We make parts and kits for 1/10 scale radio-controlled cars, with our own moulding and assembly lines.
Customers need a waterproof servo for steering or throttle that fits where a standard-size one sits today.

1. Volume is 200,000 a year. It is a cheap product, and price decides the sale.
2. Torque is of the 6 kg·cm class: 0.69 N·m at stall on 5 V, and 0.23 N·m lasting. Unloaded, it turns 60° in 0.14 s.
3. Jammed wheels will stall it for seconds, several times in a run, on hot days too.
4. It swings at least 80° to each side, and a runaway must not wreck it.
5. Free play at the arm is at most 2° with the motor held.
6. The receiver gives 5 V and at most 2 A, and commands position by pulses of 1 to 2 ms every 20 ms.
7. It goes from above into a 41 × 20.5 mm opening in the chassis plate, with 30 mm free below the mounting face. Fixings are M4 screws or rubber bushes on a 49 × 10 mm pattern. Length over the mounting ends is at most 60 mm.
8. Existing arms fit a 25-tooth, 5.9 mm spline and a 3 mm tapping screw. The output axis is 10 mm from the middle of the opening, with the spline 11.2 to 15.3 mm above the mounting face.
9. The receiver is 200 mm away and has three 0.64 mm square pins at 2.54 mm pitch.
10. It works in mud and spray, to IP65, from −10 to +50 °C.
11. Mass is at most 60 g with the lead.
12. A hobby workshop can open and reseal it with hand tools.
13. We and our regular suppliers cover stamping, die casting, plastic and rubber moulding, small turned and cut gears, sintering, springs, plating, label cutting, electronics assembly and catalogue motors, bearings and fasteners.

---

## One ratio from torque and speed

On 5 V, a small iron-core motor draws 2.1 A and gives 5.8 mN·m at stall, and runs free at 15,000 rpm. Its winding is 5 / 2.1 = 2.38 Ω. Plug, lead, bridge and a 0.01 Ω shunt add about 0.15 Ω, which leaves 1.98 A. A cold winding would take more than the receiver's 2 A, so the controller has to hold the motor to 1.95 A, or 5.4 mN·m.

- Speed: 60° in 0.14 s is 71.4 rpm. At about 13,900 rpm against drag, that asks for 195:1.
- Torque: with 90% per mesh over four meshes, 0.69 / (0.0054 × 0.656) = 195:1.

I take 194:1. On a 10 mm arm, the stall pulls with 69 N.

## Fitting it into a 20 mm wide body

Heights are from the base. The body is 20 mm wide at the upper seam. Two 1.5 mm walls leave 17 mm, which sets both the motor's can and the largest wheel.

| Choice | Taken | Alternative | Why it loses |
|---|---|---|---|
| Motor | upright, 16 mm high, under a gear deck | lying down | 17 mm high, and needs a right-angle mesh |
| Reduction | four spur stages | three | the last wheel gives only 2.1:1 at module 0.75; 92:1 in two stages needs 86-tooth wheels below module 0.2 |
| Case | three shells, deck in the middle one | two shells and a loose deck | saves a seam, but still three mouldings, and the gear centres hang on a loose plate |
| Position sensor | potentiometer on the output axis | sensor on the motor | gear play falls outside the control loop |
| Shaft seal | O-ring | spring-loaded lip seal | only 1.8 mm lies between the bearing and the top of the boss |
| Wheels | second and third steel, first and output plastic | all plastic | cheaper and 6 g lighter, but too little reserve for repeated or hot stalls |

## Four meshes on two pins

The first and third gears share a centre pin, 11 mm from the output. The second turns on an end pin 9 mm further on. That pin stands only 0.8 mm from the motor's axis, so it can't reach the deck through the motor pinion. It stands on a bridge over the pinion, and the second gear's hollow hub covers the bridge.

Stall torque grows by each ratio, less 10%; the last wheel is taken at the 0.69 N·m asked for. Tooth force is torque over the wheel's base radius.

| Mesh | Module | Face, mm | Wheel torque, N·m | Force, N | Force / (face × module), MPa |
|---|---|---|---|---|---|
| 9:47 | 0.3 | 2 | 0.025 | 3.8 | 6 |
| 9:42 | 0.35 | 1.7 | 0.11 | 15 | 26 |
| 9:34 | 0.4 | 3.45 | 0.36 | 57 | 41 |
| 9:19 | 0.75 | 5.35 | 0.69 | 103 | 26 |

The third mesh is the hardest worked. With the tooth's shape counted and one tooth carrying, I estimate 75 MPa at its roots and 39 MPa in the first and output gears. At 50 °C glass-filled nylon bears about 85 MPa and acetal 48 MPa: enough for a single stall, but too little for repeated or hot ones. So the second and third gears are hardened steel, which bears over 500 MPa. First and output gears are PEEK, which bears about 85 MPa, or 2.2 times their load. It has no glass fibres, which would wear the shaft ring.

## An output shaft that also carries the sensor

Two 6 × 10 × 2.5 mm ball bearings stand 9.2 mm apart. The last mesh puts 87 N on the lower one. An arm pulling 69 N at the spline's tip adds 69 × 7.15 / 9.2 = 54 N, so it sees up to 141 N. The upper bearing also centres the shaft in its seal.

The lower bearing sits on a hollow boss of the deck, inside a recess under the output gear. The potentiometer's shaft rises through the boss into a ribbed socket that grips its flats.

A lug on the gear meets blocks in the top cover at ±95°, inside the potentiometer's ±110°. At stall the lug pushes with 0.69 / 0.00585 = 118 N on about 3 mm², or 40 MPa.

## Eight ways in for water

- **Two seams:** 0.9 mm silicone rings in grooves 0.65 mm deep, squeezed by 28%.
- **Four screws:** they stand inside the seam rings, so each head has its own O-ring.
- **Shaft:** a greased 1 mm ring in a 7.56 mm gland, squeezed by 22%. Gland and journal are held to ±0.045 mm. A loose PTFE washer keeps the ring off the bearing.
- **Lead:** a rubber grommet in a notch of the end wall.

## Pieces and how they are made

At 200,000 a year, moulds pay for every shell and wheel. They ask for draft, even walls and shapes that open along the shaft.

| Piece | Material | Process | What it asks |
|---|---|---|---|
| Top, middle and bottom shells | PA6-GF30 | injection moulding | parted at the seams, screw posts cored |
| First and output gears | PEEK, unfilled | injection moulding | hot mould, gates where their marks run free |
| Second and third gears | steel | powder injected and sintered, bores reamed, hardened | a sintering supplier who injects, still to be confirmed: pressing won't fill the second gear's 0.9 mm hub wall |
| Motor pinion | brass C360 | turned, broached, hobbed | teeth open at both ends |
| Grommet | nitrile rubber | compression moulding | parted at the lead's height, core rod for the cores |
| Label | PET film | die cutting | flat recess |
| Control board | FR4 | etched, reflowed | parts on one side |

Bought: motor, potentiometer, bearings, hardened 1.5 mm gear pins, screws, O-rings, washer, lead and plug set.

## Board and lead

The board lies under the motor, with motor tags and potentiometer leads soldered straight in. Ledges in the bottom cover stop 0.35 mm short of it, and the solder tails clear the floor by 0.3 mm, so a motor up to 0.3 mm over length doesn't hold the seam open. The controller's program, still to be written, must hold the motor to 1.95 A, read at the shunt through an amplifier, cut a stall to a third after 3 s and stop the motor at 80 °C. Each board's current reading has to be trimmed on the line, a step still to be planned.

The lead is a three-core 26 AWG ribbon, 250 mm long. Inward of the grommet, two jaws squeeze its 1.3 mm cores to 1 mm when the case screws close, to keep pulls off the solder.

## Assembly and opening

1. Press the pinion on the motor. Fit the motor from below, with a peg in its third hole to fix its polarity, then the potentiometer.
2. Solder in the board, with lead and grommet already on it.
3. Press in the pins. Add first gear, second gear, lower bearing, output gear and third gear, greased. The third comes last because its wheel lies over the output wheel.
4. Stretch the upper seam ring into the middle shell's groove. Close the top cover, with shaft ring, washer and bearing in it.
5. Close the bottom cover, with the lower seam ring in its groove, and drive four 28 mm screws with their O-rings from below. They reach 5.4 mm into the top cover and clamp all three shells.

The same four screws open it. Changing the motor needs a soldering iron.

## Check against the brief

| Need | Verdict |
|---|---|
| Cheap at 200,000 a year | not costed; what the steel and PEEK gears add has to be worked out |
| 0.69 N·m stall | not met as drawn: 0.69 worked out at 1.95 A before seal drag, with nothing in hand. At 50 °C the warm winding takes only 5 / 2.81 = 1.78 A, which gives 0.63. It needs a motor with less resistance and less friction, to give more torque at 1.95 A and no less speed, and then a test |
| 0.23 N·m lasting | to be tested for heat; tooth loads are a third of stall |
| 60° in 0.14 s | to be tested; 13,900 / 194.4 = 71.5 rpm |
| Repeated, hot stalls | to be tested, hot ones too; the steel teeth carry 75 of over 500 MPa, the PEEK ones 39 of about 85 MPa |
| 80° each side, runaway | travel met, ±95° between stops; impact on them to be tested |
| Play up to 2° | to be tested; estimated at 1.5° |
| 5 V, 2 A, pulse command | to be tested with the controller's program. At −10 °C the cold winding would take about 5 / 2.25 = 2.2 A; held to 1.95 A, and with 0.012 A for the board, it leaves 0.04 A for errors in the reading |
| Opening 41 × 20.5 mm | to be tested with real mouldings. The case is 40.4 × 20.4 mm at its widest, with only 0.14 mm spare across the width, and the grommet stands out 2.5 mm beyond its end, so it must tilt in lead first |
| Fixings, depth, length | met: 49 × 10 mm pattern of 4.7 mm holes, 26.6 of 30 mm below the face, 54.4 of 60 mm over the tabs |
| Arm and axis | met on size: 25 teeth, 5.86 to 5.95 mm across the spline's taper, 2.5 mm screw hole, axis at 10 mm, spline 11.2 to 15.3 mm above the face |
| Receiver 200 mm away, its pins | met, 250 mm lead with a three-way plug |
| IP65, −10 to +50 °C | to be tested |
| 60 g | to be weighed; 58 g worked out with the lead, only 2 g under |
| Opens and reseals with hand tools | opening met, with four cross-recess screws; tightness after resealing to be tested |

design.py (build123d, millimetres) builds the pieces and their assembly, and ends with product, the parts list, where each made piece names the folder of its shop programs. Its other words: bodies: what moves as one, the first standing still; joins: how the copies of a body hold; joints: a tree, each at 0 in the pose drawn; stops: copies that meet at the end of a range; couples: gears, screws, belts and cables; cables: drawn only; order: each copy with the way it comes from, and how far; show: about six seconds of the product at work; part_of: the larger machine; yearly: how many are made in a year; spec: the ratings, loads, sizes and flows of such a product; drives: what moves each axis; tools: tool points with their payload; tolerances: datums, sizes and fits that matter, by piece. Part 1 of 2:

FILE: design.py
"""Waterproof standard-size RC servo, 6 kg cm class: a brushed motor turns the splined output through four spur stages."""
import math
from collections import namedtuple

from build123d import *


# Case, outside. Heights (Z_...) count from the base.
CASE_L, CASE_W, CASE_R = 40, 20, 1  # at the upper seam
DRAFT, WALL_DRAFT, BASE_DRAFT = 0.6, 0.5, 3
Z_RELIEF, Z_LOW_SEAM, Z_SEAM = 1.4, 3.2, 24
Z_SHOULDER, Z_LEDGE, Z_TOP, Z_BOSS, Z_SPLINE = 32.8, 36, 36.6, 37.8, 41.9
FLARE = (Z_SEAM - Z_LOW_SEAM) * math.tan(math.radians(WALL_DRAFT))  # the lower seam is this much wider a side
EDGE_R, FINE_R = 0.25, 0.15
BASE_R, RELIEF_EDGE_R = 0.8, 0.4  # round the base, so that the servo tilts lead first into a bay of 41 x 20.5
SLOPE_X = -4.3  # the shoulders fall from here to the motor end
BEVEL_L, BEVEL_H = 2.5, 2.5  # across the output end
PLATFORM_X, PLATFORM_W = 18.5, 18.4
PANEL_X, PANEL_W = -16, 17.8  # top of the label panel
PANEL_FOOT_X, PANEL_FOOT_W = -18.5, 18.5
GROOVE_X, GROOVE_W, PAD_R = -2.4, 1.1, 2
LABEL_X, LABEL_L, LABEL_W, LABEL_R, LABEL_T, LABEL_SINK = -9.3, 11.3, 16.5, 0.3, 0.2, 0.3
BOSS_D, BOSS_TOP_D = 12.8, 11.3
RELIEF_R, RELIEF_LEAN = 1.9, 10  # the corners are relieved for the screw heads

# Mounting tabs: standard servo bay, four open holes for M4 screws or rubber bushes
TAB_SPAN, TAB_W, TAB_T, TAB_R, Z_TAB = 54.4, 18, 2.5, 0.8, 26.6
MOUNT_L, MOUNT_W, MOUNT_D, MOUNT_SLOT = 49, 10, 4.7, 2.6

# Case, inside
FLOOR_T, COVER_WALL, CASE_WALL, TRAY_WALL, RIM_END, RIM_SIDE, RIB_T = 1, 1.5, 1.5, 2.1, 2.1, 2.4, 1.2
Z_MOTOR, Z_DECK, Z_CEILING = 18.6, 20, 35.1
LIP_H, LIP_GAP, LIP_BREAK, LEAD_IN = 0.9, 0.05, 8, 0.3
PARTITION_H, PARTITION_SLOT, POCKET_LEAD_IN, INNER_R = 14, 6, 0.6, 0.4
LEDGE_XS, LEDGE_L, LEDGE_W = (-12, 0, 11), 2, 1.2  # these back the board, which is soldered to motor and potentiometer, and stay clear of it under the longest motor

# Case screws, thread-forming 1.8 x 28
SCREW_X, SCREW_Y, SCREW_D, SCREW_L, SCREW_PITCH, SCREW_THREAD = 17.2, 7.2, 1.8, 28, 0.7, 8
HEAD_D, HEAD_H, CLEAR_D, PILOT_D = 3.5, 1.2, 1.9, 1.55
Z_PILOT_LOW, Z_PILOT_HIGH = 32, 34  # the pilot holes core out the posts, up to the roof at each end
POST_R, DECK_POST_R, COVER_POST_R = 1.95, 2.2, 1.8

# Seals
RING_SQUEEZE, SHAFT_SQUEEZE = 0.28, 0.22  # shares of the cord: the rings that stand still, and the one on the output
SEAM_CORD, SEAM_LAND, SEAM_GROOVE_W, SEAM_R = 0.9, 0.4, 1.15, 1.5
SEAM_INSET, SEAM_GROOVE_H = SEAM_LAND + SEAM_GROOVE_W / 2, SEAM_CORD * (1 - RING_SQUEEZE)
HEAD_CORD, HEAD_SEAT_D = 0.5, 3.1
HEAD_SEAT_H = HEAD_CORD * (1 - RING_SQUEEZE)
SHAFT_CORD, Z_SHAFT_SEAT, SEAL_BAND = 1, 37.3, 0.045  # gland and journal are held to this band either way, and the bearing centres them
WASHER_BORE, WASHER_D, WASHER_T = 6.1, 9, 0.15  # lies free under the ring and keeps it off the bearing; it seals nothing itself
NOTCH_W, NOTCH_H, GROMMET_SQUEEZE, GROMMET_FLANGE, GROMMET_NOSE, NOSE_H = 6, 3.2, 0.3, 1, 2.5, 2.6
LEAD_GRIP, LEAD_WEB = 0.1, 0.5  # the grommet's way is this much under the cores, and reaches into the valleys between them

# Strain relief: the case screws shut a jaw of the middle case and one of the bottom cover on the lead
JAW_X, JAW_W, JAW_GAP = 16.25, 7, 1

# Gear train, four greased spur stages, shifted for thick roots
# The train bears a stall, and runs for long at a third of it. Each mesh has a backlash of a tenth of its module or more.
Gear = namedtuple("Gear", "module teeth shift tip_d thinning")  # thinning: of each tooth, as a share of the module
PRESSURE_ANGLE = 20
MOTOR_PINION, WHEEL_1 = Gear(0.3, 9, 0.55, 3.54, 0.07), Gear(0.3, 47, -1.15, 13.94, 0.07)
PINION_1, WHEEL_2 = Gear(0.35, 9, 0.55, 4.14, 0.05), Gear(0.35, 42, -0.33, 15.2, 0.05)
PINION_2, WHEEL_3 = Gear(0.4, 9, 0.55, 4.74, 0.06), Gear(0.4, 34, 0.6, 14.82, 0.06)
PINION_3, OUTPUT_WHEEL = Gear(0.75, 9, 0.2, 8.56, 0.05), Gear(0.75, 19, 0.57, 16.3, 0.05)
MOTOR_SPAN, END_SPAN, OUTPUT_SPAN = 8.2, 9, 11  # from the centre pin
FACE_1, FACE_2, FACE_3, FACE_4, GEAR_GAP = 2, 1.7, 3.45, 5.35, 0.2
END_PLAY, END_FLOAT = 0.05, 0.1  # under each compound gear, and over the third gear and the output gear's shoulder
GATE_1_R, GATE_2_R, GATE_3_R = 5.9, 1.4, 3.3  # gates of the compound gears: under the rim, on the pinion's end, in the dish
GATE_RELIEF_W, GATE_RELIEF_H = 1.3, 0.35  # the case is relieved where the mark of a gate runs past it
Z_WHEEL_1 = Z_DECK + GEAR_GAP
Z_WHEEL_2 = Z_WHEEL_1 + FACE_1 + GEAR_GAP
Z_WHEEL_4 = Z_WHEEL_2 + FACE_2 + GEAR_GAP
Z_WHEEL_3 = Z_WHEEL_4 + FACE_4 + GEAR_GAP
DISH_1_R, DISH_1, DISH_3_R, DISH_3 = 5.4, 1.2, 5.2, 1.8  # the bosses of the centre pin reach into these
BELL_R, BELL_WALL, BELL_H, BELL_TOP, HUB_R = 3.6, 0.9, 3.85, 1.2, 2.7  # the second gear's hollow hub
PINION_H, PINION_BORE, PINION_EDGE = 2.4, 1.48, 0.15  # pressed on the motor's 1.5 shaft, whose flat drives it
Z_PINION_TOP = Z_WHEEL_2 - GEAR_GAP / 2

OUTPUT_X = 10
CENTRE_X = OUTPUT_X - OUTPUT_SPAN
END_X, MOTOR_X = CENTRE_X - END_SPAN, CENTRE_X - MOTOR_SPAN

# Gear pins, hardened needle rollers that are never over length, pressed 2.8 deep into the middle case; the centre one goes through the deck and stops on the motor
PIN_D, CENTRE_PIN_L, END_PIN_L, PIN_FLOAT, PIN_MOUTH = 1.5, 15.8, 11.8, 0.3, 0.35
Z_CENTRE_PIN, Z_END_PIN = Z_MOTOR + CENTRE_PIN_L, 35.2  # their tops
PIN_BOSS_R, END_BOSS_R, TOWER_R, HOOD_R, BRIDGE_T = 2.2, 3, 1.85, 3.3, 1.2
HOOD_END_X, Z_BRIDGE = END_X + 0.6, Z_PINION_TOP + GEAR_GAP
PRESS, PIN_PRESS, PUSH, SLIP = 0.03, 0.015, 0.01, 0.1  # on the diameter: two interferences and two clearances
RUN = 0.03  # of the gears on their pins, from a ground core pin in the first gear and reamed bores in the steel ones
GEAR_BORE = PIN_D + RUN

# Output shaft: standard 25-tooth servo spline, hole for a 3 mm tapping screw
SHAFT_D, SPLINE_D, SPLINE_ROOT_D, SPLINE_TEETH, ARM_HOLE_D = 6, 5.95, 5.55, 25, 2.5
SHAFT_SEAT_D = SHAFT_D + 2 * SHAFT_CORD * (1 - SHAFT_SQUEEZE)  # gland of the shaft ring
SPLINE_TAPER, ARM_HOLE_H, SHOULDER_D = 0.09, 8.5, 6.6
LUG_R, LUG_W, LUG_H, TRAVEL = 6.4, 3, 3.2, 95  # stop lug and its swing to each side
STOP_L, STOP_W, STOP_WALL, STOP_CORE_L = 3.8, 3, 1, 2.3
CRUSH_R, CRUSH_PITCH, CRUSH = 0.3, 1.4, 0.01  # tapered ribs that grip the flats of the potentiometer's shaft

# Two ball bearings MR106
BEARING_BORE, BEARING_D, BEARING_W, RING_T = SHAFT_D, 10, 2.5, 0.4
Z_UPPER, Z_LOWER, RING_RELIEF = 33.5, Z_WHEEL_4, 0.2
PEDESTAL_R, PEDESTAL_RIB_H = 3.8, 2.9

# Motor, 17 x 16 iron-core
MOTOR_D, MOTOR_L, MOTOR_SHAFT_D, MOTOR_BOSS_D, MOTOR_BOSS_H, MOTOR_PILOT_PLAY = 17, 16, 1.5, 5, 0.8, 0.04
MOTOR_FLAT, MOTOR_FLAT_L = 0.6, 2.6  # from the shaft's axis, and from its tip
MOTOR_CAP_D, MOTOR_CAP_H, MOTOR_TAIL_D, MOTOR_TAG_Y = 15.6, 0.8, 4.5, 5.5
MOTOR_SCREW_Y, MOTOR_SCREW_D, MOTOR_SCREW_L, MOTOR_SCREW_PITCH, MOTOR_TAP_H = 5.2, 1.6, 3, 0.35, 2.6
PEG_AT, PEG_D, PEG_H = (-3.5, 5.5), 1.5, 1.3  # from the motor's axis: a peg in its third hole sets it to the screws, and sets its polarity
ARMATURE_D, ARMATURE_L, JOURNAL_PLAY = 10.6, 8.5, 0.04

# Potentiometer, 11 mm square, with long leads
POT_W, POT_H, POT_PILOT_D, POT_PILOT_H = 11, 5.5, 4, 2
POT_SHAFT_D, POT_FLATS, Z_POT_TIP, POT_LEAD_Y, POT_PITCH = 3, 2, 31, 5, 2.54
POT_GAP, POT_RIB_R, POT_RIB_H, POT_RIB_PITCH, POT_RIB_CRUSH = 0.15, 0.5, 3, 7, 0.03  # eight ribs of its pocket keep it from turning
POT_SCREW_X, POT_SCREW_D, POT_SCREW_L, POT_SCREW_PITCH = 2.25, 2, 5, 0.8  # a washer head draws it against the deck
POT_FLANGE_D, POT_FLANGE_T, POT_SCREW_PILOT_D, POT_BOSS_W, POT_PROUD = 5.5, 0.4, 1.7, 4.6, 0.05

# Control board
BOARD_T, BOARD_GAP, LEDGE_GAP, TAIL, BOARD_END_X = 0.8, 0.2, 0.35, 0.5, 15.3
Z_BOARD = Z_MOTOR - MOTOR_L - BOARD_T
TAIL_HOLE_D, TAG_HOLE_D, POT_HOLE_D, WIRE_HOLE_D, WIRE_PAD_X, WIRE_PAD_PITCH = 5, 1.5, 0.9, 0.8, 12, 1.9

# Lead and plug: three-way JR servo plug for 0.64 square pins at 2.54 pitch
WIRE_D, WIRE_PITCH, Z_LEAD = 1.3, 1.25, 5
PLUG_L, PLUG_W, PLUG_GRIP_W, PLUG_GRIP_L, PLUG_T, PLUG_PITCH = 14, 7.6, 7.9, 5, 2.6, 2.54
WINDOW_X, WINDOW_L, FINGER_L, FINGER_W, WAY_W, WAY_H = 3.4, 5.2, 2.8, 1.25, 1.8, 1.8
PLUG_AT, PLUG_TURN = (2.1, -43.6), -7
LOOP_X = 106  # the 250 long lead turns back here

SCREWS = [(sx * SCREW_X, sy * SCREW_Y) for sx in (1, -1) for sy in (1, -1)]
MOTOR_SCREWS = [(MOTOR_X, side * MOTOR_SCREW_Y) for side in (1, -1)]
MOTOR_TAGS = [(MOTOR_X, side * MOTOR_TAG_Y) for side in (1, -1)]
POT_LEADS = [(OUTPUT_X + k * POT_PITCH, POT_LEAD_Y) for k in (-1, 0, 1)]
WIRE_PADS = [(WIRE_PAD_X, k * WIRE_PAD_PITCH) for k in (1, 0, -1)]
WALL_X = CASE_L / 2 + FLARE  # outside of the end wall at the grommet
ON_BASE = (Align.CENTER, Align.CENTER, Align.MIN)
HANGING = (Align.CENTER, Align.CENTER, Align.MAX)


# Sketches that several pieces share

def level(z):
    return Plane.XY.offset(z)


def outline(z, inset=0, post_r=0):
    """The case's plan at height z, drawn in by inset; with post_r, less a post round each case screw."""
    with BuildSketch(level(z)) as plan:
        RectangleRounded(CASE_L - 2 * inset, CASE_W - 2 * inset, max(CASE_R - inset, 0.85))
        if post_r:
            add(corners(0, post_r), mode=Mode.SUBTRACT)
    return plan.sketch


def corners(z, radius):
    """The four corners of the case, from a round about each screw outward."""
    size = 10
    with BuildSketch(level(z)) as plan:
        with GridLocations(2 * (SCREW_X - radius) + size, 2 * (SCREW_Y - radius) + size, 2, 2):
            RectangleRounded(size, size, radius)
    return plan.sketch


def seam_track(z, grow):
    """The centre line of a seam ring, filled, and grown by so much."""
    with BuildSketch(level(z)) as plan:
        RectangleRounded(CASE_L + 2 * (grow - SEAM_INSET), CASE_W + 2 * (grow - SEAM_INSET), SEAM_R + grow)
    return plan.sketch


def seam_groove(z, flare=0):
    with BuildSketch(level(z)) as plan:
        add(seam_track(0, flare + SEAM_GROOVE_W / 2))
        add(seam_track(0, flare - SEAM_GROOVE_W / 2), mode=Mode.SUBTRACT)
    return plan.sketch


def lips(z, post_r, wall, inner, *open_xs):
    """Strips with a lead-in that fit between the screw posts and inside the wall of the next part of the case, left open at open_xs."""
    with BuildPart() as strips:
        with BuildSketch(level(z)):
            Rectangle(2 * (SCREW_X - post_r - LIP_GAP), CASE_W - 2 * (wall + LIP_GAP))
        extrude(amount=LIP_H, taper=1)
        chamfer(strips.edges().group_by(Axis.Z)[-1], LEAD_IN)
        with BuildSketch(level(z)):
            Rectangle(CASE_L, CASE_W - 2 * inner)
            with Locations(*[(x, 0) for x in open_xs]):
                Rectangle(LIP_BREAK, CASE_W)
        extrude(amount=LIP_H, mode=Mode.SUBTRACT)
    return strips.part


def discs(z, places, d):
    with BuildSketch(level(z)) as plan:
        with Locations(*places):
            Circle(d / 2)
    return plan.sketch


def side_view(points, x=0):
    """A polygon of (x, z) points in the centre plane, moved along by x."""
    with BuildSketch(Plane.XZ) as view:
        with BuildLine():
            Polyline(*[(x + u, v) for u, v in points], close=True)
        make_face()
    return view.sketch


def upright(x):
    return Axis((x, 0, 0), (0, 0, 1))


def socket(x, mouth, bottom, d, lead_in=LEAD_IN / 2):
    """Half section of a blind hole, from the height of its mouth, which is wider by lead_in a side, to that of its bottom."""
    lead = math.copysign(max(LEAD_IN, lead_in), bottom - mouth)
    return side_view([(0, mouth), (d / 2 + lead_in, mouth), (d / 2, mouth + lead), (d / 2, bottom), (0, bottom)], x)


def polar(radius, angle):
    return radius * math.cos(angle), radius * math.sin(angle)


def toothed(gear, z, turn=0):
    """Involute teeth with full round roots; the first tooth points along +x, turned on by so many pitches."""
    module, teeth, shift, tip_d, thinning = gear
    alpha, pitch = math.radians(PRESSURE_ANGLE), 2 * math.pi / teeth
    base = module * teeth / 2 * math.cos(alpha)
    tip, root = tip_d / 2, module * (teeth / 2 - 1.25 + shift)
    involute = lambda a: math.tan(a) - a
    at_base = (math.pi / 2 + 2 * shift * math.tan(alpha) - thinning) / teeth + involute(alpha)
    half_tooth = lambda r: at_base - involute(math.acos(base / r))
    # the root's round runs into the flank at a tangent, or on a pinion at the base circle
    centre = base
    for _ in range(20):
        centre = max(base, root + base * (pitch / 2 - half_tooth(centre)))
    start = math.hypot(base, max(0, math.sqrt(centre**2 - base**2) - (centre - root)))
    flank = [(r, half_tooth(r)) for r in (start + (tip - start) * (k / 4) ** 1.5 for k in range(5))]
    rising = [polar(r, -half) for r, half in flank]
    falling = [polar(r, half) for r, half in reversed(flank)]
    with BuildLine() as tooth:
        Spline(*rising)
        ThreePointArc(rising[-1], (tip, 0), falling[0])
        Spline(*falling)
        ThreePointArc(falling[-1], polar(root, pitch / 2), polar(start, pitch - flank[0][1]))
    return all_round(tooth.edges(), teeth, z, turn)


def all_round(edges, count, z, turn=0):
    """The face inside so many copies of one tooth's edges."""
    with BuildSketch(level(z)) as plan:
        make_face([edge.rotate(Axis.Z, (k + turn) * 360 / count) for k in range(count) for edge in edges])
    return plan.sketch


def serrated(z, tip_d, root_d, count):
    """A spline with rounded crests and roots."""
    quarter, mean = math.pi / 2 / count, (tip_d + root_d) / 4
    with BuildLine() as tooth:
        ThreePointArc(polar(mean, -quarter), (tip_d / 2, 0), polar(mean, quarter))
        ThreePointArc(polar(mean, quarter), polar(root_d / 2, 2 * quarter), polar(mean, 3 * quarter))
    return all_round(tooth.edges(), count, z)


def flatted(z, play=0):
    """The section of the potentiometer's shaft at its two flats."""
    with BuildSketch(level(z)) as plan:
        Circle((POT_SHAFT_D + play) / 2)
        Rectangle(2 * POT_SHAFT_D, POT_FLATS + play, mode=Mode.INTERSECT)
    return plan.sketch


def motor_flat(z, height):
    """What the flat takes off the motor's shaft, from z upward."""
    with BuildPart() as flat:
        with Locations((MOTOR_FLAT, 0, z)):
            Box(MOTOR_SHAFT_D, MOTOR_SHAFT_D, height, align=(Align.MIN, Align.CENTER, Align.MIN))
    return flat.part


def jaw(z_root, z_tip, width):
    """A wall across the lead, with a blunt edge."""
    with BuildPart() as wall:
        with BuildSketch(level(z_root)):
            with Locations((JAW_X, 0)):
                Rectangle(RIB_T, width)
        extrude(amount=z_tip - z_root, taper=DRAFT)
        fillet(wall.edges().filter_by(Axis.Y).filter_by_position(Axis.Z, z_tip - 0.01, z_tip + 0.01), LEAD_IN)
    return wall.part


def notch(x, grow=0, top=0):
    """The lead's notch in the end wall, seen along x, grown at its sides and top."""
    foot, head = NOTCH_W / 2 + grow, NOTCH_W / 2 + grow - 0.2
    with BuildSketch(Plane.YZ.offset(x)) as view:
        Polygon((-foot, Z_LOW_SEAM), (foot, Z_LOW_SEAM), (head, Z_LOW_SEAM + NOTCH_H + top), (-head, Z_LOW_SEAM + NOTCH_H + top), align=None)
        fillet(view.vertices().group_by(Axis.Y)[-1], 0.8)
    return view.sketch


def ribbon(x):
    """The section of the grommet's way for the three-core lead."""
    with BuildSketch(Plane.YZ.offset(x)) as view:
        with Locations(*[(k * WIRE_PITCH, Z_LEAD) for k in (-1, 0, 1)]):
            Circle((WIRE_D - LEAD_GRIP) / 2)
        with Locations((0, Z_LEAD)):
            Rectangle(2 * WIRE_PITCH, LEAD_WEB)
    return view.sketch


# Case

def gear_room():
    """The hollow of the top cover, between its screw posts."""
    half, slope_wall = CASE_L / 2, Z_LEDGE - Z_CEILING
    with BuildPart() as room:
        extrude(outline(Z_SEAM, COVER_WALL), Z_CEILING - Z_SEAM, taper=DRAFT)
        roof = [(-half, Z_SEAM), (half, Z_SEAM), (half, Z_LEDGE - BEVEL_H - 1.4), (half - BEVEL_L - 0.5, Z_CEILING),
                (SLOPE_X, Z_CEILING), (-half, Z_SHOULDER - slope_wall)]
        extrude(side_view(roof), CASE_W, both=True, mode=Mode.INTERSECT)
        # under the label panel
        for z, x, width in ((Z_SHOULDER - 1.5, PANEL_FOOT_X + 0.2, PANEL_FOOT_W), (Z_CEILING, PANEL_X + 0.2, PANEL_W)):
            with BuildSketch(level(z)):
                with Locations((x, 0)):
                    Rectangle(GROOVE_X - x, width - 2 * COVER_WALL, align=(Align.MIN, Align.CENTER))
        loft()
        extrude(corners(Z_SEAM, COVER_POST_R), Z_CEILING - Z_SEAM, taper=-DRAFT, mode=Mode.SUBTRACT)
    return room.part


def make_top_cover():
    half = CASE_L / 2
    with BuildPart() as cover:
        # body: the shoulders fall toward the motor end, the output end is bevelled
        extrude(outline(Z_SEAM), Z_TAB - Z_SEAM)
        extrude(outline(Z_TAB), Z_LEDGE - Z_TAB, taper=DRAFT)
        with BuildSketch(Plane.XZ) as flank:
            Polygon((-half, Z_SEAM), (half, Z_SEAM), (half, Z_LEDGE - BEVEL_H), (half - BEVEL_L, Z_LEDGE), (SLOPE_X, Z_LEDGE), (-half, Z_SHOULDER), align=None)
            fillet(flank.vertices().group_by(Axis.Y)[-1], 1.5)
        extrude(amount=CASE_W, both=True, mode=Mode.INTERSECT)
        shoulders = cover.edges().filter_by(lambda e: e.bounding_box().min.Z > Z_SHOULDER - 0.1 and e.bounding_box().max.X < half - BEVEL_L)
        rim = shoulders.filter_by(lambda e: e.bounding_box().size.Y < CASE_W - 0.5 and (abs(e.center().Y) > 1 or e.center().X < PANEL_FOOT_X))
        fillet(rim, FINE_R)

        # platform round the output, and label panel with its bevelled flanks
        with BuildPart() as platform:
            with BuildSketch(level(Z_LEDGE - 1.5)) as plan:
                with Locations((GROOVE_X, 0)):
                    Rectangle(PLATFORM_X + 0.1 - GROOVE_X, PLATFORM_W + 0.2, align=(Align.MIN, Align.CENTER))
                fillet(plan.vertices().group_by(Axis.X)[-1], TAB_R)
            extrude(amount=Z_TOP - Z_LEDGE + 1.5, taper=3)
            with BuildSketch(level(Z_LEDGE - 1.5)):
                with Locations((GROOVE_X, 0)):
                    Rectangle(2 * GROOVE_W, CASE_W)
                    Circle(PAD_R + GROOVE_W)
            extrude(amount=3, mode=Mode.SUBTRACT)
            fillet(platform.edges().group_by(Axis.Z)[-1], FINE_R)
        with BuildPart() as panel:
            for z, x, width in ((Z_SHOULDER, PANEL_FOOT_X, PANEL_FOOT_W), (Z_TOP, PANEL_X, PANEL_W)):
                with BuildSketch(level(z)):
                    with Locations((x, 0)):
                        Rectangle(GROOVE_X - x, width, align=(Align.MIN, Align.CENTER))
            loft()
            fillet(panel.edges().filter_by(lambda e: e.center().Z > Z_SHOULDER + 0.1 and e.center().X < GROOVE_X - 0.1), EDGE_R)
            extrude(discs(Z_LEDGE - 0.5, [(GROOVE_X, 0)], 2 * PAD_R), Z_TOP - Z_LEDGE + 0.5)
            with BuildSketch(level(Z_TOP)):
                with Locations((LABEL_X, 0)):
                    RectangleRounded(LABEL_L + 0.2, LABEL_W + 0.2, LABEL_R + 0.1)
            extrude(amount=-LABEL_SINK, mode=Mode.SUBTRACT)
        with BuildPart() as boss:
            with Locations((OUTPUT_X, 0, Z_TOP)):
                Cone(BOSS_D / 2, BOSS_TOP_D / 2, Z_BOSS - Z_TOP, align=ON_BASE)
            fillet(boss.edges().sort_by(Axis.Z)[-1], EDGE_R)

        # forked tabs
        with BuildPart() as tabs:
            with BuildSketch(level(Z_TAB)) as plan:
                RectangleRounded(TAB_SPAN, TAB_W, TAB_R)
                with GridLocations(MOUNT_L, MOUNT_W, 2, 2):
                    Circle(MOUNT_D / 2, mode=Mode.SUBTRACT)
                with GridLocations(TAB_SPAN, MOUNT_W, 2, 2):
                    Rectangle(TAB_SPAN - MOUNT_L, MOUNT_SLOT, mode=Mode.SUBTRACT)
                fillet(plan.vertices().filter_by(lambda v: abs(v.X) > MOUNT_L / 2 and abs(abs(v.Y) - MOUNT_W / 2) < MOUNT_D / 2), EDGE_R)
            extrude(amount=TAB_T)
            fillet(tabs.edges().group_by(Axis.Z)[-1], FINE_R)
        add(gear_room(), mode=Mode.SUBTRACT)

        # seat of the upper bearing, room for the washer, gland of the shaft ring with its lead-in, and the shaft's hole
        seat, shoulder = (BEARING_D - PRESS) / 2, Z_UPPER + BEARING_W
        extrude(discs(Z_UPPER, [(OUTPUT_X, 0)], BEARING_D + 2 * RIB_T), Z_CEILING - Z_UPPER)
        bore = [(0, Z_UPPER), (seat + LEAD_IN / 2, Z_UPPER), (seat, Z_UPPER + LEAD_IN), (seat, shoulder), (seat - RING_T, shoulder),
                (seat - RING_T, shoulder + RING_RELIEF), (SHAFT_SEAT_D / 2 + LEAD_IN / 2, shoulder + RING_RELIEF),
                (SHAFT_SEAT_D / 2, shoulder + RING_RELIEF + LEAD_IN), (SHAFT_SEAT_D / 2, Z_SHAFT_SEAT),
                (SHAFT_D / 2 + 0.1, Z_SHAFT_SEAT), (SHAFT_D / 2 + 0.1, Z_BOSS), (0, Z_BOSS)]
        revolve(side_view(bore, OUTPUT_X), upright(OUTPUT_X), mode=Mode.SUBTRACT)

        # bosses for the gear pins, which also keep the gears down; the end one is recessed over the second gear's gate
        z_centre, z_end = Z_WHEEL_3 + FACE_3 - DISH_3 + END_FLOAT, Z_WHEEL_3 + FACE_3 + GEAR_GAP
        for x, radius, z in ((CENTRE_X, PIN_BOSS_R, z_centre), (END_X, END_BOSS_R, z_end)):
            extrude(discs(Z_CEILING, [(x, 0)], 2 * radius), z - Z_CEILING, taper=3)
        extrude(discs(z_end, [(END_X, 0)], 2 * GATE_2_R + GATE_RELIEF_W), GATE_RELIEF_H, taper=3, mode=Mode.SUBTRACT)
        for x, z, z_pin in ((CENTRE_X, z_centre, Z_CENTRE_PIN), (END_X, z_end + GATE_RELIEF_H, Z_END_PIN)):
            revolve(socket(x, z, z_pin + PIN_FLOAT, PIN_D + PUSH, PIN_MOUTH), upright(x), mode=Mode.SUBTRACT)

        # two cored blocks, tied to wall and roof, that stop the output's lug
        z_stop = Z_WHEEL_3 + END_FLOAT + GEAR_GAP
        for side in (1, -1):
            plane = Plane((OUTPUT_X, 0, z_stop)).rotated((0, 0, side * TRAVEL))
            start, across = BEARING_D / 2 + LEAD_IN, side * ((LUG_W + STOP_W) / 2 + 0.02)
            with BuildSketch(plane):
                with Locations((start, across)):
                    Rectangle(STOP_L, STOP_W, align=(Align.MIN, Align.CENTER))
            extrude(amount=Z_CEILING - z_stop, taper=-DRAFT)
            with BuildSketch(plane):
                with Locations((start + STOP_WALL, across)):
                    Rectangle(STOP_CORE_L, STOP_W - 2 * STOP_WALL, align=(Align.MIN, Align.CENTER))
            extrude(amount=Z_CEILING - z_stop, taper=DRAFT, mode=Mode.SUBTRACT)

        # pilot holes of the case screws
        for x, y in SCREWS:
            extrude(discs(Z_SEAM, [(x, y)], PILOT_D), (Z_PILOT_HIGH if x > 0 else Z_PILOT_LOW) - Z_SEAM, taper=DRAFT, mode=Mode.SUBTRACT)
        extrude(discs(Z_SEAM, SCREWS, SCREW_D), LEAD_IN, taper=30, mode=Mode.SUBTRACT)
    return cover.part


def motor_room():
    """The hollow of the middle case, between its screw posts."""
    with BuildPart() as room:
        extrude(outline(Z_LOW_SEAM, CASE_WALL - FLARE), Z_MOTOR - Z_LOW_SEAM, taper=DRAFT)
        fillet(room.edges().group_by(Axis.Z)[-1], INNER_R)
        extrude(corners(Z_LOW_SEAM, POST_R), Z_MOTOR - Z_LOW_SEAM, taper=-DRAFT, mode=Mode.SUBTRACT)
    return room.part


def make_middle_case():
    z_tower = Z_WHEEL_2 + BELL_H - END_PLAY
    with BuildPart() as case:
        extrude(outline(Z_LOW_SEAM, -FLARE), Z_SEAM - Z_LOW_SEAM, taper=WALL_DRAFT)

        # groove of the upper seam ring, sunken gear deck, and locating lips, left open at the large wheels
        extrude(seam_groove(Z_SEAM), -SEAM_GROOVE_H, mode=Mode.SUBTRACT)
        with BuildSketch(level(Z_SEAM)):
            RectangleRounded(CASE_L - 2 * RIM_END, CASE_W - 2 * RIM_SIDE, 1)
            add(corners(0, DECK_POST_R), mode=Mode.SUBTRACT)
        extrude(amount=Z_DECK - Z_SEAM, taper=DRAFT, mode=Mode.SUBTRACT)
        extrude(discs(Z_DECK, [(END_X, 0)], WHEEL_2.tip_d + 2 * GEAR_GAP), Z_SEAM - Z_DECK, taper=-DRAFT, mode=Mode.SUBTRACT)
        add(lips(Z_SEAM, COVER_POST_R, COVER_WALL, RIM_SIDE, END_X, OUTPUT_X))

        # room for motor and board, and the wall of the motor's pocket, with a lead-in and a slot for the potentiometer's screw
        add(motor_room(), mode=Mode.SUBTRACT)
        z_pocket, z_mouth, can = Z_MOTOR - POT_H + POT_PROUD, Z_MOTOR - PARTITION_H, MOTOR_D / 2 + LIP_GAP
        with BuildPart():
            with BuildSketch(level(Z_MOTOR)):
                with Locations((MOTOR_X, 0)):
                    Circle(can + CASE_WALL)
                    Rectangle(MOTOR_D, CASE_W - CASE_WALL, align=(Align.MIN, Align.CENTER), mode=Mode.INTERSECT)
            extrude(amount=-PARTITION_H, taper=DRAFT)
            with Locations((MOTOR_X, 0, z_mouth)):
                Cone(can + POCKET_LEAD_IN, can, 2 * POCKET_LEAD_IN, align=ON_BASE, mode=Mode.SUBTRACT)
            with BuildSketch(level(z_pocket)):
                Rectangle(CASE_W, PARTITION_SLOT)
            extrude(amount=z_mouth - z_pocket, taper=-DRAFT, mode=Mode.SUBTRACT)

        # the potentiometer's square pocket with the boss of its screw; its far wall goes on down as the upper jaw of the strain relief
        pocket = POT_W + 2 * POT_GAP
        with BuildSketch(level(Z_MOTOR)):
            with Locations((OUTPUT_X, 0)):
                Rectangle(pocket + 2 * RIB_T, pocket + 2 * RIB_T)
                Rectangle(OUTPUT_X - MOTOR_X - can, POT_BOSS_W, align=(Align.MAX, Align.CENTER))
                with GridLocations(pocket + RIB_T, 0, 2, 1):
                    Rectangle(RIB_T, CASE_W - CASE_WALL)
        extrude(amount=z_pocket - Z_MOTOR, taper=DRAFT)
        add(jaw(Z_MOTOR, Z_LEAD + JAW_GAP / 2, 2 * (SCREW_Y - POST_R / 2)))
        extrude(discs(Z_MOTOR, [(MOTOR_X, 0)], 2 * can), -PARTITION_H, taper=-DRAFT, mode=Mode.SUBTRACT)
        with BuildSketch(level(Z_MOTOR)):
            with Locations((OUTPUT_X, 0)):
                RectangleRounded(pocket, pocket, 0.8)
        extrude(amount=z_pocket - Z_MOTOR, taper=-DRAFT, mode=Mode.SUBTRACT)
        out = POT_W / 2 - POT_RIB_CRUSH + POT_RIB_R
        for along, across in ((2 * out, POT_RIB_PITCH), (POT_RIB_PITCH, 2 * out)):
            with Locations((OUTPUT_X, 0, Z_MOTOR - POT_RIB_H)), GridLocations(along, across, 2, 2):
                Cylinder(POT_RIB_R, POT_RIB_H, align=ON_BASE)
                Cone(POT_RIB_R / 4, POT_RIB_R, 2 * POCKET_LEAD_IN, align=HANGING)
        extrude(discs(z_pocket, [(POT_SCREW_X, 0)], POT_SCREW_PILOT_D), POT_SCREW_L + 0.6, taper=DRAFT, mode=Mode.SUBTRACT)
        extrude(discs(z_pocket, [(POT_SCREW_X, 0)], POT_SCREW_D), LEAD_IN, taper=30, mode=Mode.SUBTRACT)

        # peg for the motor
        with BuildPart() as peg:
            with Locations((MOTOR_X + PEG_AT[0], PEG_AT[1], Z_MOTOR)):
                Cylinder(PEG_D / 2, PEG_H, align=HANGING)
            chamfer(peg.edges().sort_by(Axis.Z)[0], LEAD_IN)

        # hollow boss for the lower bearing, on a pedestal with three ribs
        seat, bore, pilot = (BEARING_BORE + PRESS) / 2, POT_SHAFT_D / 2 + 0.1, (POT_PILOT_D + SLIP) / 2
        z_end, z_pilot = Z_LOWER + BEARING_W - 0.1, Z_MOTOR + POT_PILOT_H + 0.1
        with Locations((OUTPUT_X, 0, Z_DECK)):
            Box(RIB_T, CASE_W - 2 * RIM_SIDE, PEDESTAL_RIB_H, align=ON_BASE)
            Box(CASE_L / 2 - RIM_END - OUTPUT_X, RIB_T, PEDESTAL_RIB_H, align=(Align.MIN, Align.CENTER, Align.MIN))
        boss = [(0, Z_DECK), (PEDESTAL_R, Z_DECK), (seat + RING_T, Z_LOWER), (seat, Z_LOWER), (seat, z_end - LEAD_IN), (seat - LEAD_IN / 2, z_end), (0, z_end)]
        revolve(side_view(boss, OUTPUT_X), upright(OUTPUT_X))
        hole = [(0, Z_MOTOR), (pilot + LEAD_IN, Z_MOTOR), (pilot, Z_MOTOR + LEAD_IN), (pilot, z_pilot), (bore + 0.05, z_pilot), (bore, z_end), (0, z_end)]
        revolve(side_view(hole, OUTPUT_X), upright(OUTPUT_X), mode=Mode.SUBTRACT)

        # bridge over the motor pinion, open toward the first gear, with the tower of the end pin
        with BuildSketch(level(Z_DECK)):
            with Locations((END_X, 0)):
                Circle(HOOD_R)
            with Locations((HOOD_END_X, 0)):
                Rectangle(HOOD_R, 2 * HOOD_R, align=(Align.MIN, Align.CENTER), mode=Mode.SUBTRACT)
        extrude(amount=Z_BRIDGE + BRIDGE_T - Z_DECK, taper=DRAFT)
        extrude(discs(Z_BRIDGE, [(END_X, 0)], 2 * TOWER_R), z_tower - Z_BRIDGE, taper=1)
        revolve(socket(MOTOR_X, Z_MOTOR, Z_DECK, MOTOR_BOSS_D + MOTOR_PILOT_PLAY), upright(MOTOR_X), mode=Mode.SUBTRACT)
        extrude(discs(Z_DECK, [(MOTOR_X, 0)], MOTOR_BOSS_D + MOTOR_PILOT_PLAY), Z_BRIDGE - Z_DECK, taper=DRAFT, mode=Mode.SUBTRACT)
        revolve(socket(END_X, z_tower, Z_END_PIN - END_PIN_L, PIN_D - PIN_PRESS), upright(END_X), mode=Mode.SUBTRACT)

        # boss of the centre pin, and round it a trough under the first gear's gate
        z_pad = Z_WHEEL_1 + DISH_1 - END_PLAY
        extrude(discs(Z_DECK, [(CENTRE_X, 0)], 2 * PIN_BOSS_R), z_pad - Z_DECK, taper=3)
        revolve(socket(CENTRE_X, z_pad, Z_MOTOR, PIN_D - PIN_PRESS), upright(CENTRE_X), mode=Mode.SUBTRACT)
        with BuildSketch(Plane.XZ):
            with Locations((CENTRE_X + GATE_1_R, Z_DECK)):
                Trapezoid(GATE_RELIEF_W, GATE_RELIEF_H, 70, rotation=180, align=(Align.CENTER, Align.MIN))
        revolve(axis=upright(CENTRE_X), mode=Mode.SUBTRACT)

        # screw holes and the grommet's notch
        for z in (Z_LOW_SEAM, Z_SEAM):
            extrude(discs(Z_MOTOR, SCREWS, CLEAR_D), z - Z_MOTOR, taper=-DRAFT, mode=Mode.SUBTRACT)
        extrude(discs(Z_MOTOR, MOTOR_SCREWS, MOTOR_SCREW_D + 0.2), Z_DECK - Z_MOTOR, mode=Mode.SUBTRACT)
        extrude(notch(WALL_X), -2 * CASE_WALL, mode=Mode.SUBTRACT)
    return case.part


def make_bottom_cover():
    with BuildPart() as cover:
        extrude(outline(Z_LOW_SEAM, -FLARE), -Z_LOW_SEAM, taper=BASE_DRAFT)
        extrude(corners(Z_RELIEF, RELIEF_R), -Z_RELIEF, taper=-RELIEF_LEAN, mode=Mode.SUBTRACT)
        fillet(cover.edges().group_by(Axis.Z)[0], BASE_R)
        steps = cover.edges().filter_by_position(Axis.Z, Z_RELIEF - 0.01, Z_RELIEF + 0.01)
        fillet(steps.filter_by(lambda e: abs(e.center().X) > CASE_L / 2 - CASE_R / 2 or abs(e.center().Y) > CASE_W / 2 - CASE_R / 2), RELIEF_EDGE_R)

        # locating lips along the sides, left open beside the motor
        add(lips(Z_LOW_SEAM, POST_R, CASE_WALL - FLARE, TRAY_WALL, MOTOR_X))

        # tray with ledges for the board, lower jaw of the strain relief, and groove of the lower seam ring
        extrude(outline(FLOOR_T, TRAY_WALL, RELIEF_R + 0.9), Z_LOW_SEAM - FLOOR_T, mode=Mode.SUBTRACT)
        fillet(cover.edges().filter_by_position(Axis.Z, FLOOR_T - 0.01, FLOOR_T + 0.01), INNER_R)
        with Locations(*[(x, side * (CASE_W / 2 - TRAY_WALL), FLOOR_T) for x in LEDGE_XS for side in (1, -1)]):
            Box(LEDGE_L, 2 * LEDGE_W, Z_BOARD - LEDGE_GAP - FLOOR_T, align=ON_BASE)
        add(jaw(FLOOR_T, Z_LEAD - JAW_GAP / 2, JAW_W))
        extrude(seam_groove(Z_LOW_SEAM, FLARE), -SEAM_GROOVE_H, mode=Mode.SUBTRACT)

        # screw holes, with seats for the rings under the heads
        extrude(discs(Z_RELIEF, SCREWS, CLEAR_D), Z_LOW_SEAM - Z_RELIEF, mode=Mode.SUBTRACT)
        extrude(discs(Z_RELIEF, SCREWS, HEAD_SEAT_D), HEAD_SEAT_H, mode=Mode.SUBTRACT)
    return cover.part


def make_label():
    with BuildPart() as label:
        with BuildSketch():
            RectangleRounded(LABEL_L, LABEL_W, LABEL_R)
        extrude(amount=LABEL_T)
    return label.part


def make_grommet():
    """H-shaped, so that it slides up into the notch and grips the wall; outside it ends at the notch's top, to pass the edge of the bay"""
    inside = WALL_X - CASE_WALL - LIP_GAP
    with BuildPart() as grommet:
        extrude(notch(inside, GROMMET_SQUEEZE, 1.5 * GROMMET_SQUEEZE), WALL_X - inside)
        extrude(notch(inside, GROMMET_FLANGE, GROMMET_FLANGE), -GROMMET_FLANGE)
        extrude(notch(WALL_X, GROMMET_FLANGE), GROMMET_FLANGE)
        with BuildSketch(Plane.YZ.offset(WALL_X)):
            with Locations((0, Z_LEAD)):
                SlotOverall(NOTCH_W, NOSE_H)
        extrude(amount=GROMMET_NOSE, taper=3)
        extrude(ribbon(WALL_X), 2 * GROMMET_NOSE, both=True, mode=Mode.SUBTRACT)
    return grommet.part


# Gears: each stands on z = 0 on its own axis

def make_motor_pinion():
    tip, edge = MOTOR_PINION.tip_d / 2, PINION_EDGE
    with BuildPart() as pinion:
        revolve(side_view([(0, 0), (tip, 0), (tip, PINION_H - edge), (tip - edge, PINION_H), (0, PINION_H)]), Axis.Z)
        extrude(toothed(MOTOR_PINION, 0), PINION_H, mode=Mode.INTERSECT)
        with BuildPart(mode=Mode.SUBTRACT):
            Cylinder(PINION_BORE / 2, PINION_H, align=ON_BASE)
            add(motor_flat(0, PINION_H), mode=Mode.SUBTRACT)
    return pinion.part


def make_first_gear():
    height = Z_WHEEL_4 - END_PLAY - Z_WHEEL_1
    with BuildPart() as gear:
        extrude(toothed(WHEEL_1, 0), FACE_1)
        extrude(toothed(PINION_1, FACE_1), height - FACE_1)
        Cone(DISH_1_R, DISH_1_R - 0.2, DISH_1, align=ON_BASE, mode=Mode.SUBTRACT)
        Cylinder(GEAR_BORE / 2, height, align=ON_BASE, mode=Mode.SUBTRACT)
        chamfer(gear.edges().filter_by(GeomType.CIRCLE).filter_by(lambda e: abs(e.radius - GEAR_BORE / 2) < 1e-6).sort_by(Axis.Z)[0], LEAD_IN / 2)
    return gear.part


def make_second_gear():
    bell, hub, height = BELL_H + BELL_TOP, Z_WHEEL_3 - GEAR_GAP - END_FLOAT - Z_WHEEL_2, Z_WHEEL_3 + FACE_3 - Z_WHEEL_2
    with BuildPart() as gear:
        extrude(toothed(WHEEL_2, 0), FACE_2)
        Cone(BELL_R + BELL_WALL, BELL_R + BELL_WALL - 0.2, bell, align=ON_BASE)
        fillet(gear.edges().sort_by(Axis.Z)[-1], 0.6)
        extrude(discs(bell, [(0, 0)], 2 * HUB_R), hub - bell, taper=3)
        extrude(toothed(PINION_2, hub), height - hub)
        hollow = [(0, 0), (BELL_R, 0), (BELL_R - 0.15, BELL_H - LEAD_IN), (BELL_R - 0.15 - LEAD_IN, BELL_H), (0, BELL_H)]
        revolve(side_view(hollow), Axis.Z, mode=Mode.SUBTRACT)
        revolve(socket(0, BELL_H, height, GEAR_BORE), Axis.Z, mode=Mode.SUBTRACT)
    return gear.part


def make_third_gear():
    wheel = Z_WHEEL_3 - Z_WHEEL_4
    with BuildPart() as gear:
        extrude(toothed(PINION_3, 0), wheel)
        extrude(toothed(WHEEL_3, wheel, 0.5), FACE_3)
        with Locations((0, 0, wheel + FACE_3)):
            Cone(DISH_3_R - 0.2, DISH_3_R, DISH_3, align=HANGING, mode=Mode.SUBTRACT)
        revolve(socket(0, 0, wheel + FACE_3, GEAR_BORE), Axis.Z, mode=Mode.SUBTRACT)
    return gear.part


def make_output_gear():
    shoulder, land, spline, top = (z - Z_LOWER for z in (Z_UPPER - END_FLOAT, Z_UPPER + BEARING_W, Z_BOSS, Z_SPLINE))
    shaft, seat = SHAFT_D / 2, (BEARING_D - PRESS) / 2
    with BuildPart() as gear:
        # spline with a lead-in for the arm
        loft([serrated(z, SPLINE_D - less, SPLINE_ROOT_D - less, SPLINE_TEETH) for z, less in ((spline, 0), (top, SPLINE_TAPER))], ruled=True)
        revolve(side_view([(shaft - LEAD_IN, top), (shaft, top), (shaft, top - LEAD_IN)]), Axis.Z, mode=Mode.SUBTRACT)

        # teeth, bearing shoulder, journal and stop lug
        extrude(toothed(OUTPUT_WHEEL, 0), FACE_4)
        hub = [(0, FACE_4), (SHOULDER_D / 2 + 0.1, FACE_4), (SHOULDER_D / 2, shoulder), (shaft, shoulder), (shaft, land), (shaft - 0.02, spline), (0, spline)]
        revolve(side_view(hub), Axis.Z)
        with Locations((0, 0, FACE_4)):
            Box(LUG_R, LUG_W, LUG_H, align=(Align.MIN, Align.CENTER, Align.MIN))

        # seat of the lower bearing, and ribbed socket that turns the potentiometer without play
        roof = BEARING_W + RING_RELIEF
        recess = [(0, 0), (seat + LEAD_IN / 2, 0), (seat, LEAD_IN), (seat, BEARING_W), (seat - RING_T, BEARING_W), (seat - RING_T, roof), (0, roof)]
        revolve(side_view(recess), Axis.Z, mode=Mode.SUBTRACT)
        with BuildSketch(level(roof)):
            add(flatted(0, SLIP))
            with GridLocations(CRUSH_PITCH, POT_FLATS + 2 * (CRUSH_R - CRUSH), 2, 2):
                Circle(CRUSH_R, mode=Mode.SUBTRACT)
        extrude(amount=Z_POT_TIP + 0.5 - Z_LOWER - roof, taper=DRAFT, mode=Mode.SUBTRACT)
        extrude(discs(top, [(0, 0)], ARM_HOLE_D), -ARM_HOLE_H, taper=DRAFT, mode=Mode.SUBTRACT)
        extrude(discs(top, [(0, 0)], ARM_HOLE_D + LEAD_IN), -LEAD_IN, taper=30, mode=Mode.SUBTRACT)
    return gear.part


def make_board():
    """Notched at the screw posts and short of the lead's jaws, with a hole for the motor's rear bearing"""
    with BuildPart() as board:
        with BuildSketch() as plan:
            Rectangle(CASE_L - 2 * (TRAY_WALL + BOARD_GAP), CASE_W - 2 * (TRAY_WALL + BOARD_GAP))
            add(corners(0, RELIEF_R + 0.9 + BOARD_GAP), mode=Mode.SUBTRACT)
            with Locations((BOARD_END_X, 0)):
                Rectangle(CASE_L, CASE_W, align=(Align.MIN, Align.CENTER), mode=Mode.SUBTRACT)
            fillet(plan.vertices().filter_by(lambda v: abs(v.X) > SCREW_X + 0.1 or abs(v.Y) > SCREW_Y + 0.1), 0.3)
        extrude(amount=BOARD_T)
        for places, d in (([(MOTOR_X, 0)], TAIL_HOLE_D), (MOTOR_TAGS, TAG_HOLE_D), (POT_LEADS, POT_HOLE_D), (WIRE_PADS, WIRE_HOLE_D)):
            extrude(discs(0, places, d), BOARD_T, mode=Mode.SUBTRACT)
    return board.part


# Bought parts, their insides

def make_motor_can():
    """Its front face lies on z = 0."""
    can, back = MOTOR_D / 2, MOTOR_CAP_H - MOTOR_L
    with BuildPart() as motor:
        Cylinder(can, -back, align=HANGING)
        fillet(motor.edges().sort_by(Axis.Z)[-1], 0.6)
        Cylinder(MOTOR_CAP_D / 2, MOTOR_L, align=HANGING)
        Cylinder(MOTOR_TAIL_D / 2, MOTOR_L + BOARD_T + 0.2, align=HANGING)
        Cylinder(MOTOR_BOSS_D / 2, MOTOR_BOSS_H, align=ON_BASE)
        with Locations((0, MOTOR_TAG_Y, -MOTOR_L), (0, -MOTOR_TAG_Y, -MOTOR_L)):
            Box(1.3, 0.3, BOARD_T + TAIL, align=HANGING)
        journal, gap = (MOTOR_SHAFT_D + JOURNAL_PLAY) / 2, ARMATURE_D / 2 + 0.3
        room = [(0, MOTOR_BOSS_H), (journal, MOTOR_BOSS_H), (journal, -3), (gap, -3), (gap, back + 0.5),
                (journal, back + 0.5), (journal, -MOTOR_L - 0.6), (0, -MOTOR_L - 0.6)]
        revolve(side_view(room), Axis.Z, mode=Mode.SUBTRACT)
        extrude(discs(0, [(0, MOTOR_SCREW_Y), (0, -MOTOR_SCREW_Y)], MOTOR_SCREW_D), -MOTOR_TAP_H, mode=Mode.SUBTRACT)
        extrude(discs(0, [PEG_AT], PEG_D + SLIP), -MOTOR_TAP_H, mode=Mode.SUBTRACT)
    return motor.part


def make_motor_rotor():
    shaft, drum, tip = MOTOR_SHAFT_D / 2, ARMATURE_D / 2, Z_PINION_TOP - Z_MOTOR
    front, back, brushes = -3.1, -3.5 - ARMATURE_L, MOTOR_CAP_H - MOTOR_L + 0.6
    with BuildPart() as rotor:
        section = [(0, tip), (shaft - 0.15, tip), (shaft, tip - 0.15), (shaft, front), (1.5, front), (1.5, -3.5), (drum, -3.5),
                   (drum, back), (1.5, back), (1.5, brushes), (shaft, brushes), (shaft, -MOTOR_L - 0.5), (0, -MOTOR_L - 0.5)]
        revolve(side_view(section), Axis.Z)
        add(motor_flat(tip - MOTOR_FLAT_L, MOTOR_FLAT_L), mode=Mode.SUBTRACT)
    return rotor.part

def make_pot_body():
    """Its mounting face lies on z = 0; three leads reach down to the board."""
    with BuildPart() as pot:
        with BuildSketch():
            RectangleRounded(POT_W, POT_W, 1)
        extrude(amount=-POT_H)
        Cylinder(POT_PILOT_D / 2, POT_PILOT_H, align=ON_BASE)
        with Locations(*[(x - OUTPUT_X, y) for x, y in POT_LEADS]):
            Box(0.75, 0.3, MOTOR_L + BOARD_T + TAIL, align=HANGING)
        journal = (POT_SHAFT_D + JOURNAL_PLAY) / 2
        revolve(side_view([(0, POT_PILOT_H), (journal, POT_PILOT_H), (journal, -1.9), (4.3, -1.9), (4.3, -3.1), (0, -3.1)]), Axis.Z, mode=Mode.SUBTRACT)
    return pot.part


def make_pot_shaft():
    flats, tip = Z_LOWER + BEARING_W - END_FLOAT - Z_MOTOR, Z_POT_TIP - Z_MOTOR
    with BuildPart() as shaft:
        extrude(flatted(flats), tip - flats)
        chamfer(shaft.edges().group_by(Axis.Z)[-1], LEAD_IN)
        revolve(side_view([(0, flats), (POT_SHAFT_D / 2, flats), (POT_SHAFT_D / 2, -2), (4, -2), (4, -3), (0, -3)]), Axis.Z)
    return shaft.part


def make_inner_ring():
    with BuildPart() as ring:
        Cylinder(BEARING_BORE / 2 + RING_T + 0.05, BEARING_W, align=ON_BASE)
        Cylinder(BEARING_BORE / 2, BEARING_W, align=ON_BASE, mode=Mode.SUBTRACT)
    return ring.part


def make_outer_ring():
    """With its balls and shields."""
    inside, race, outside, shield = BEARING_BORE / 2 + RING_T + 0.07, BEARING_D / 2 - RING_T - 0.05, BEARING_D / 2, 0.15
    with BuildPart() as ring:
        section = [(race, 0), (outside, 0), (outside, BEARING_W), (race, BEARING_W),
                   (race, BEARING_W - shield), (inside, BEARING_W - shield), (inside, shield), (race, shield)]
        revolve(side_view(section), Axis.Z)
    return ring.part


def make_pin(length):
    with BuildPart() as pin:
        Cylinder(PIN_D / 2, length, align=HANGING)
        chamfer(pin.edges().filter_by(GeomType.CIRCLE), 0.15)
    return pin.part


def make_screw(d, length, head_d, head_h):
    """Pan head with a cross recess; it bears on z = 0 and points down."""
    with BuildPart() as screw:
        Cylinder(head_d / 2, head_h, align=ON_BASE)
        fillet(screw.edges().sort_by(Axis.Z)[-1], 0.55 * head_h)
        Cylinder(d / 2, length, align=HANGING)
        chamfer(screw.edges().sort_by(Axis.Z)[0], d / 8)
        with BuildSketch(level(head_h)):
            Rectangle(0.55 * head_d, d / 4)
            Rectangle(d / 4, 0.55 * head_d)
        extrude(amount=-0.7 * head_h, taper=5, mode=Mode.SUBTRACT)
    return screw.part


def make_pot_screw():
    with BuildPart() as screw:
        add(make_screw(POT_SCREW_D, POT_SCREW_L, HEAD_D, HEAD_H + POT_FLANGE_T))
        Cylinder(POT_FLANGE_D / 2, POT_FLANGE_T, align=ON_BASE)
    return screw.part


def make_seal_washer():
    with BuildPart() as washer:
        Cylinder(WASHER_D / 2, WASHER_T)
        Cylinder(WASHER_BORE / 2, WASHER_T, mode=Mode.SUBTRACT)
    return washer.part


def make_o_ring(bore, cord):
    with BuildPart() as ring:
        Torus((bore + cord) / 2, cord / 2)
    return ring.part


def make_seam_ring(flare):
    """A thin O-ring, stretched by about 6% round the inner wall of its groove, where it stays by itself."""
    grow = flare - (SEAM_GROOVE_W - SEAM_CORD) / 2
    with BuildPart() as ring:
        with BuildSketch(Plane.XZ):
            with Locations((CASE_L / 2 - SEAM_INSET + grow, 0)):
                Circle(SEAM_CORD / 2)
        sweep(path=seam_track(0, grow).wire())
    return ring.part


def make_plug_housing():
    """The mating end lies at x = 0; three fingers latch the contacts."""
    ways = [k * PLUG_PITCH for k in (-1, 0, 1)]
    from_front = (Align.MIN, Align.CENTER, Align.CENTER)
    with BuildPart() as plug:
        with BuildSketch() as plan:
            Rectangle(PLUG_L, PLUG_W, align=(Align.MIN, Align.CENTER))
            fillet(plan.vertices().group_by(Axis.X)[0], 0.6)
            with Locations((PLUG_L, 0)):
                Rectangle(PLUG_GRIP_L, PLUG_GRIP_W, align=(Align.MAX, Align.CENTER))
        extrude(amount=PLUG_T)
        # two bevelled edges key the plug
        with Locations(*[Location((0, side * PLUG_GRIP_W / 2, 0), (45, 0, 0)) for side in (1, -1)]):
            Box(PLUG_L, 0.8, 0.8, align=from_front, mode=Mode.SUBTRACT)
        with Locations(*[(0.7, y, PLUG_T / 2) for y in ways]):
            Box(PLUG_L, WAY_W, WAY_H, align=from_front, mode=Mode.SUBTRACT)
            Box(2, 1, 1, mode=Mode.SUBTRACT)
        with Locations(*[(WINDOW_X, y, PLUG_T) for y in ways]):
            Box(WINDOW_L, WAY_W, PLUG_T / 2, align=from_front, mode=Mode.SUBTRACT)
        root, tip = WINDOW_X + WINDOW_L, WINDOW_X + WINDOW_L - FINGER_L
        for y in ways:
            with BuildSketch(Plane.XZ.offset(y)):
                Polygon((tip, PLUG_T - 0.85), (root, (PLUG_T + WAY_H) / 2), (root, PLUG_T), (tip, PLUG_T - 0.1), align=None)
            extrude(amount=FINGER_W / 2, both=True)
    return plug.part


def make_plug_contact():
    """Crimp socket on the axis of its way: a box with a spring tongue, a wire barrel and an insulation grip."""
    front, box_end, sheet, size = 0.75, WINDOW_X + WINDOW_L - FINGER_L - 0.05, 0.2, WAY_W - 0.1
    from_front = (Align.MIN, Align.CENTER, Align.CENTER)
    with BuildPart() as contact:
        with BuildSketch(Plane.YZ.offset(front)):
            RectangleRounded(size, size, 0.35)
            RectangleRounded(size - 2 * sheet, size - 2 * sheet, 0.15, mode=Mode.SUBTRACT)
        extrude(amount=box_end - front)
        with BuildSketch(level(size / 2)):
            with Locations((WINDOW_X + 0.5, 0)):
                Rectangle(1.4, size)
            with Locations((WINDOW_X + 1.1, 0)):
                SlotOverall(2.2, 0.8, mode=Mode.SUBTRACT)
        extrude(amount=-2 * sheet, mode=Mode.SUBTRACT)
        with Locations((box_end, 0, (sheet - size) / 2)):
            Box(PLUG_L - 1.5 - box_end, 0.7, sheet, align=from_front)
        for x, length, z, bore in ((7, 2.2, -0.3, 0.7), (PLUG_L - 3, 1.5, 0, WIRE_D + 0.02)):
            with BuildSketch(Plane.YZ.offset(x)):
                with Locations((0, z)):
                    Circle(min(bore / 2 + sheet, size / 2) - 0.01)
                    Circle(bore / 2, mode=Mode.SUBTRACT)
            extrude(amount=length)
    return contact.part


PLUG = Location((*PLUG_AT, 0), (0, 0, PLUG_TURN))


def core(k):
    """The way of one core of the ribbon (1 black, 0 red, -1 blue): from its pad through the jaws and the grommet, round a loop on the floor, to its contact."""
    y, floor, ahead, back = k * WIRE_PITCH, WIRE_D / 2, [1, 0, 0], [-1, 0, 0]
    in_plug = lambda x, across: list((PLUG * Location((x, -across, PLUG_T / 2))).position)
    into_plug = [-c for c in polar(1, math.radians(PLUG_TURN))] + [0]
    loop_r = -in_plug(PLUG_L + 28, 0)[1] / 2 - 0.6
    points = [([WIRE_PAD_X, k * WIRE_PAD_PITCH, Z_BOARD + BOARD_T], [0.4, 0, 0.92]),
              ([JAW_X - RIB_T / 2, y, Z_LEAD], ahead),
              ([WALL_X + GROMMET_NOSE + 1, y, Z_LEAD], ahead),
              ([50, y, Z_LEAD], ahead),
              ([LOOP_X, y, floor], ahead),
              ([LOOP_X + loop_r + y, -loop_r, floor], [0, -1, 0]),
              ([LOOP_X, -2 * loop_r - y, floor], back),
              ([44, -2 * loop_r - y, PLUG_T / 2], back),
              (in_plug(PLUG_L + 13, y), into_plug),
              (in_plug(PLUG_L + 0.5, k * PLUG_PITCH), into_plug),
              (in_plug(PLUG_L - 3, k * PLUG_PITCH), into_plug)]
    return [["case", point, way] for point, way in points]
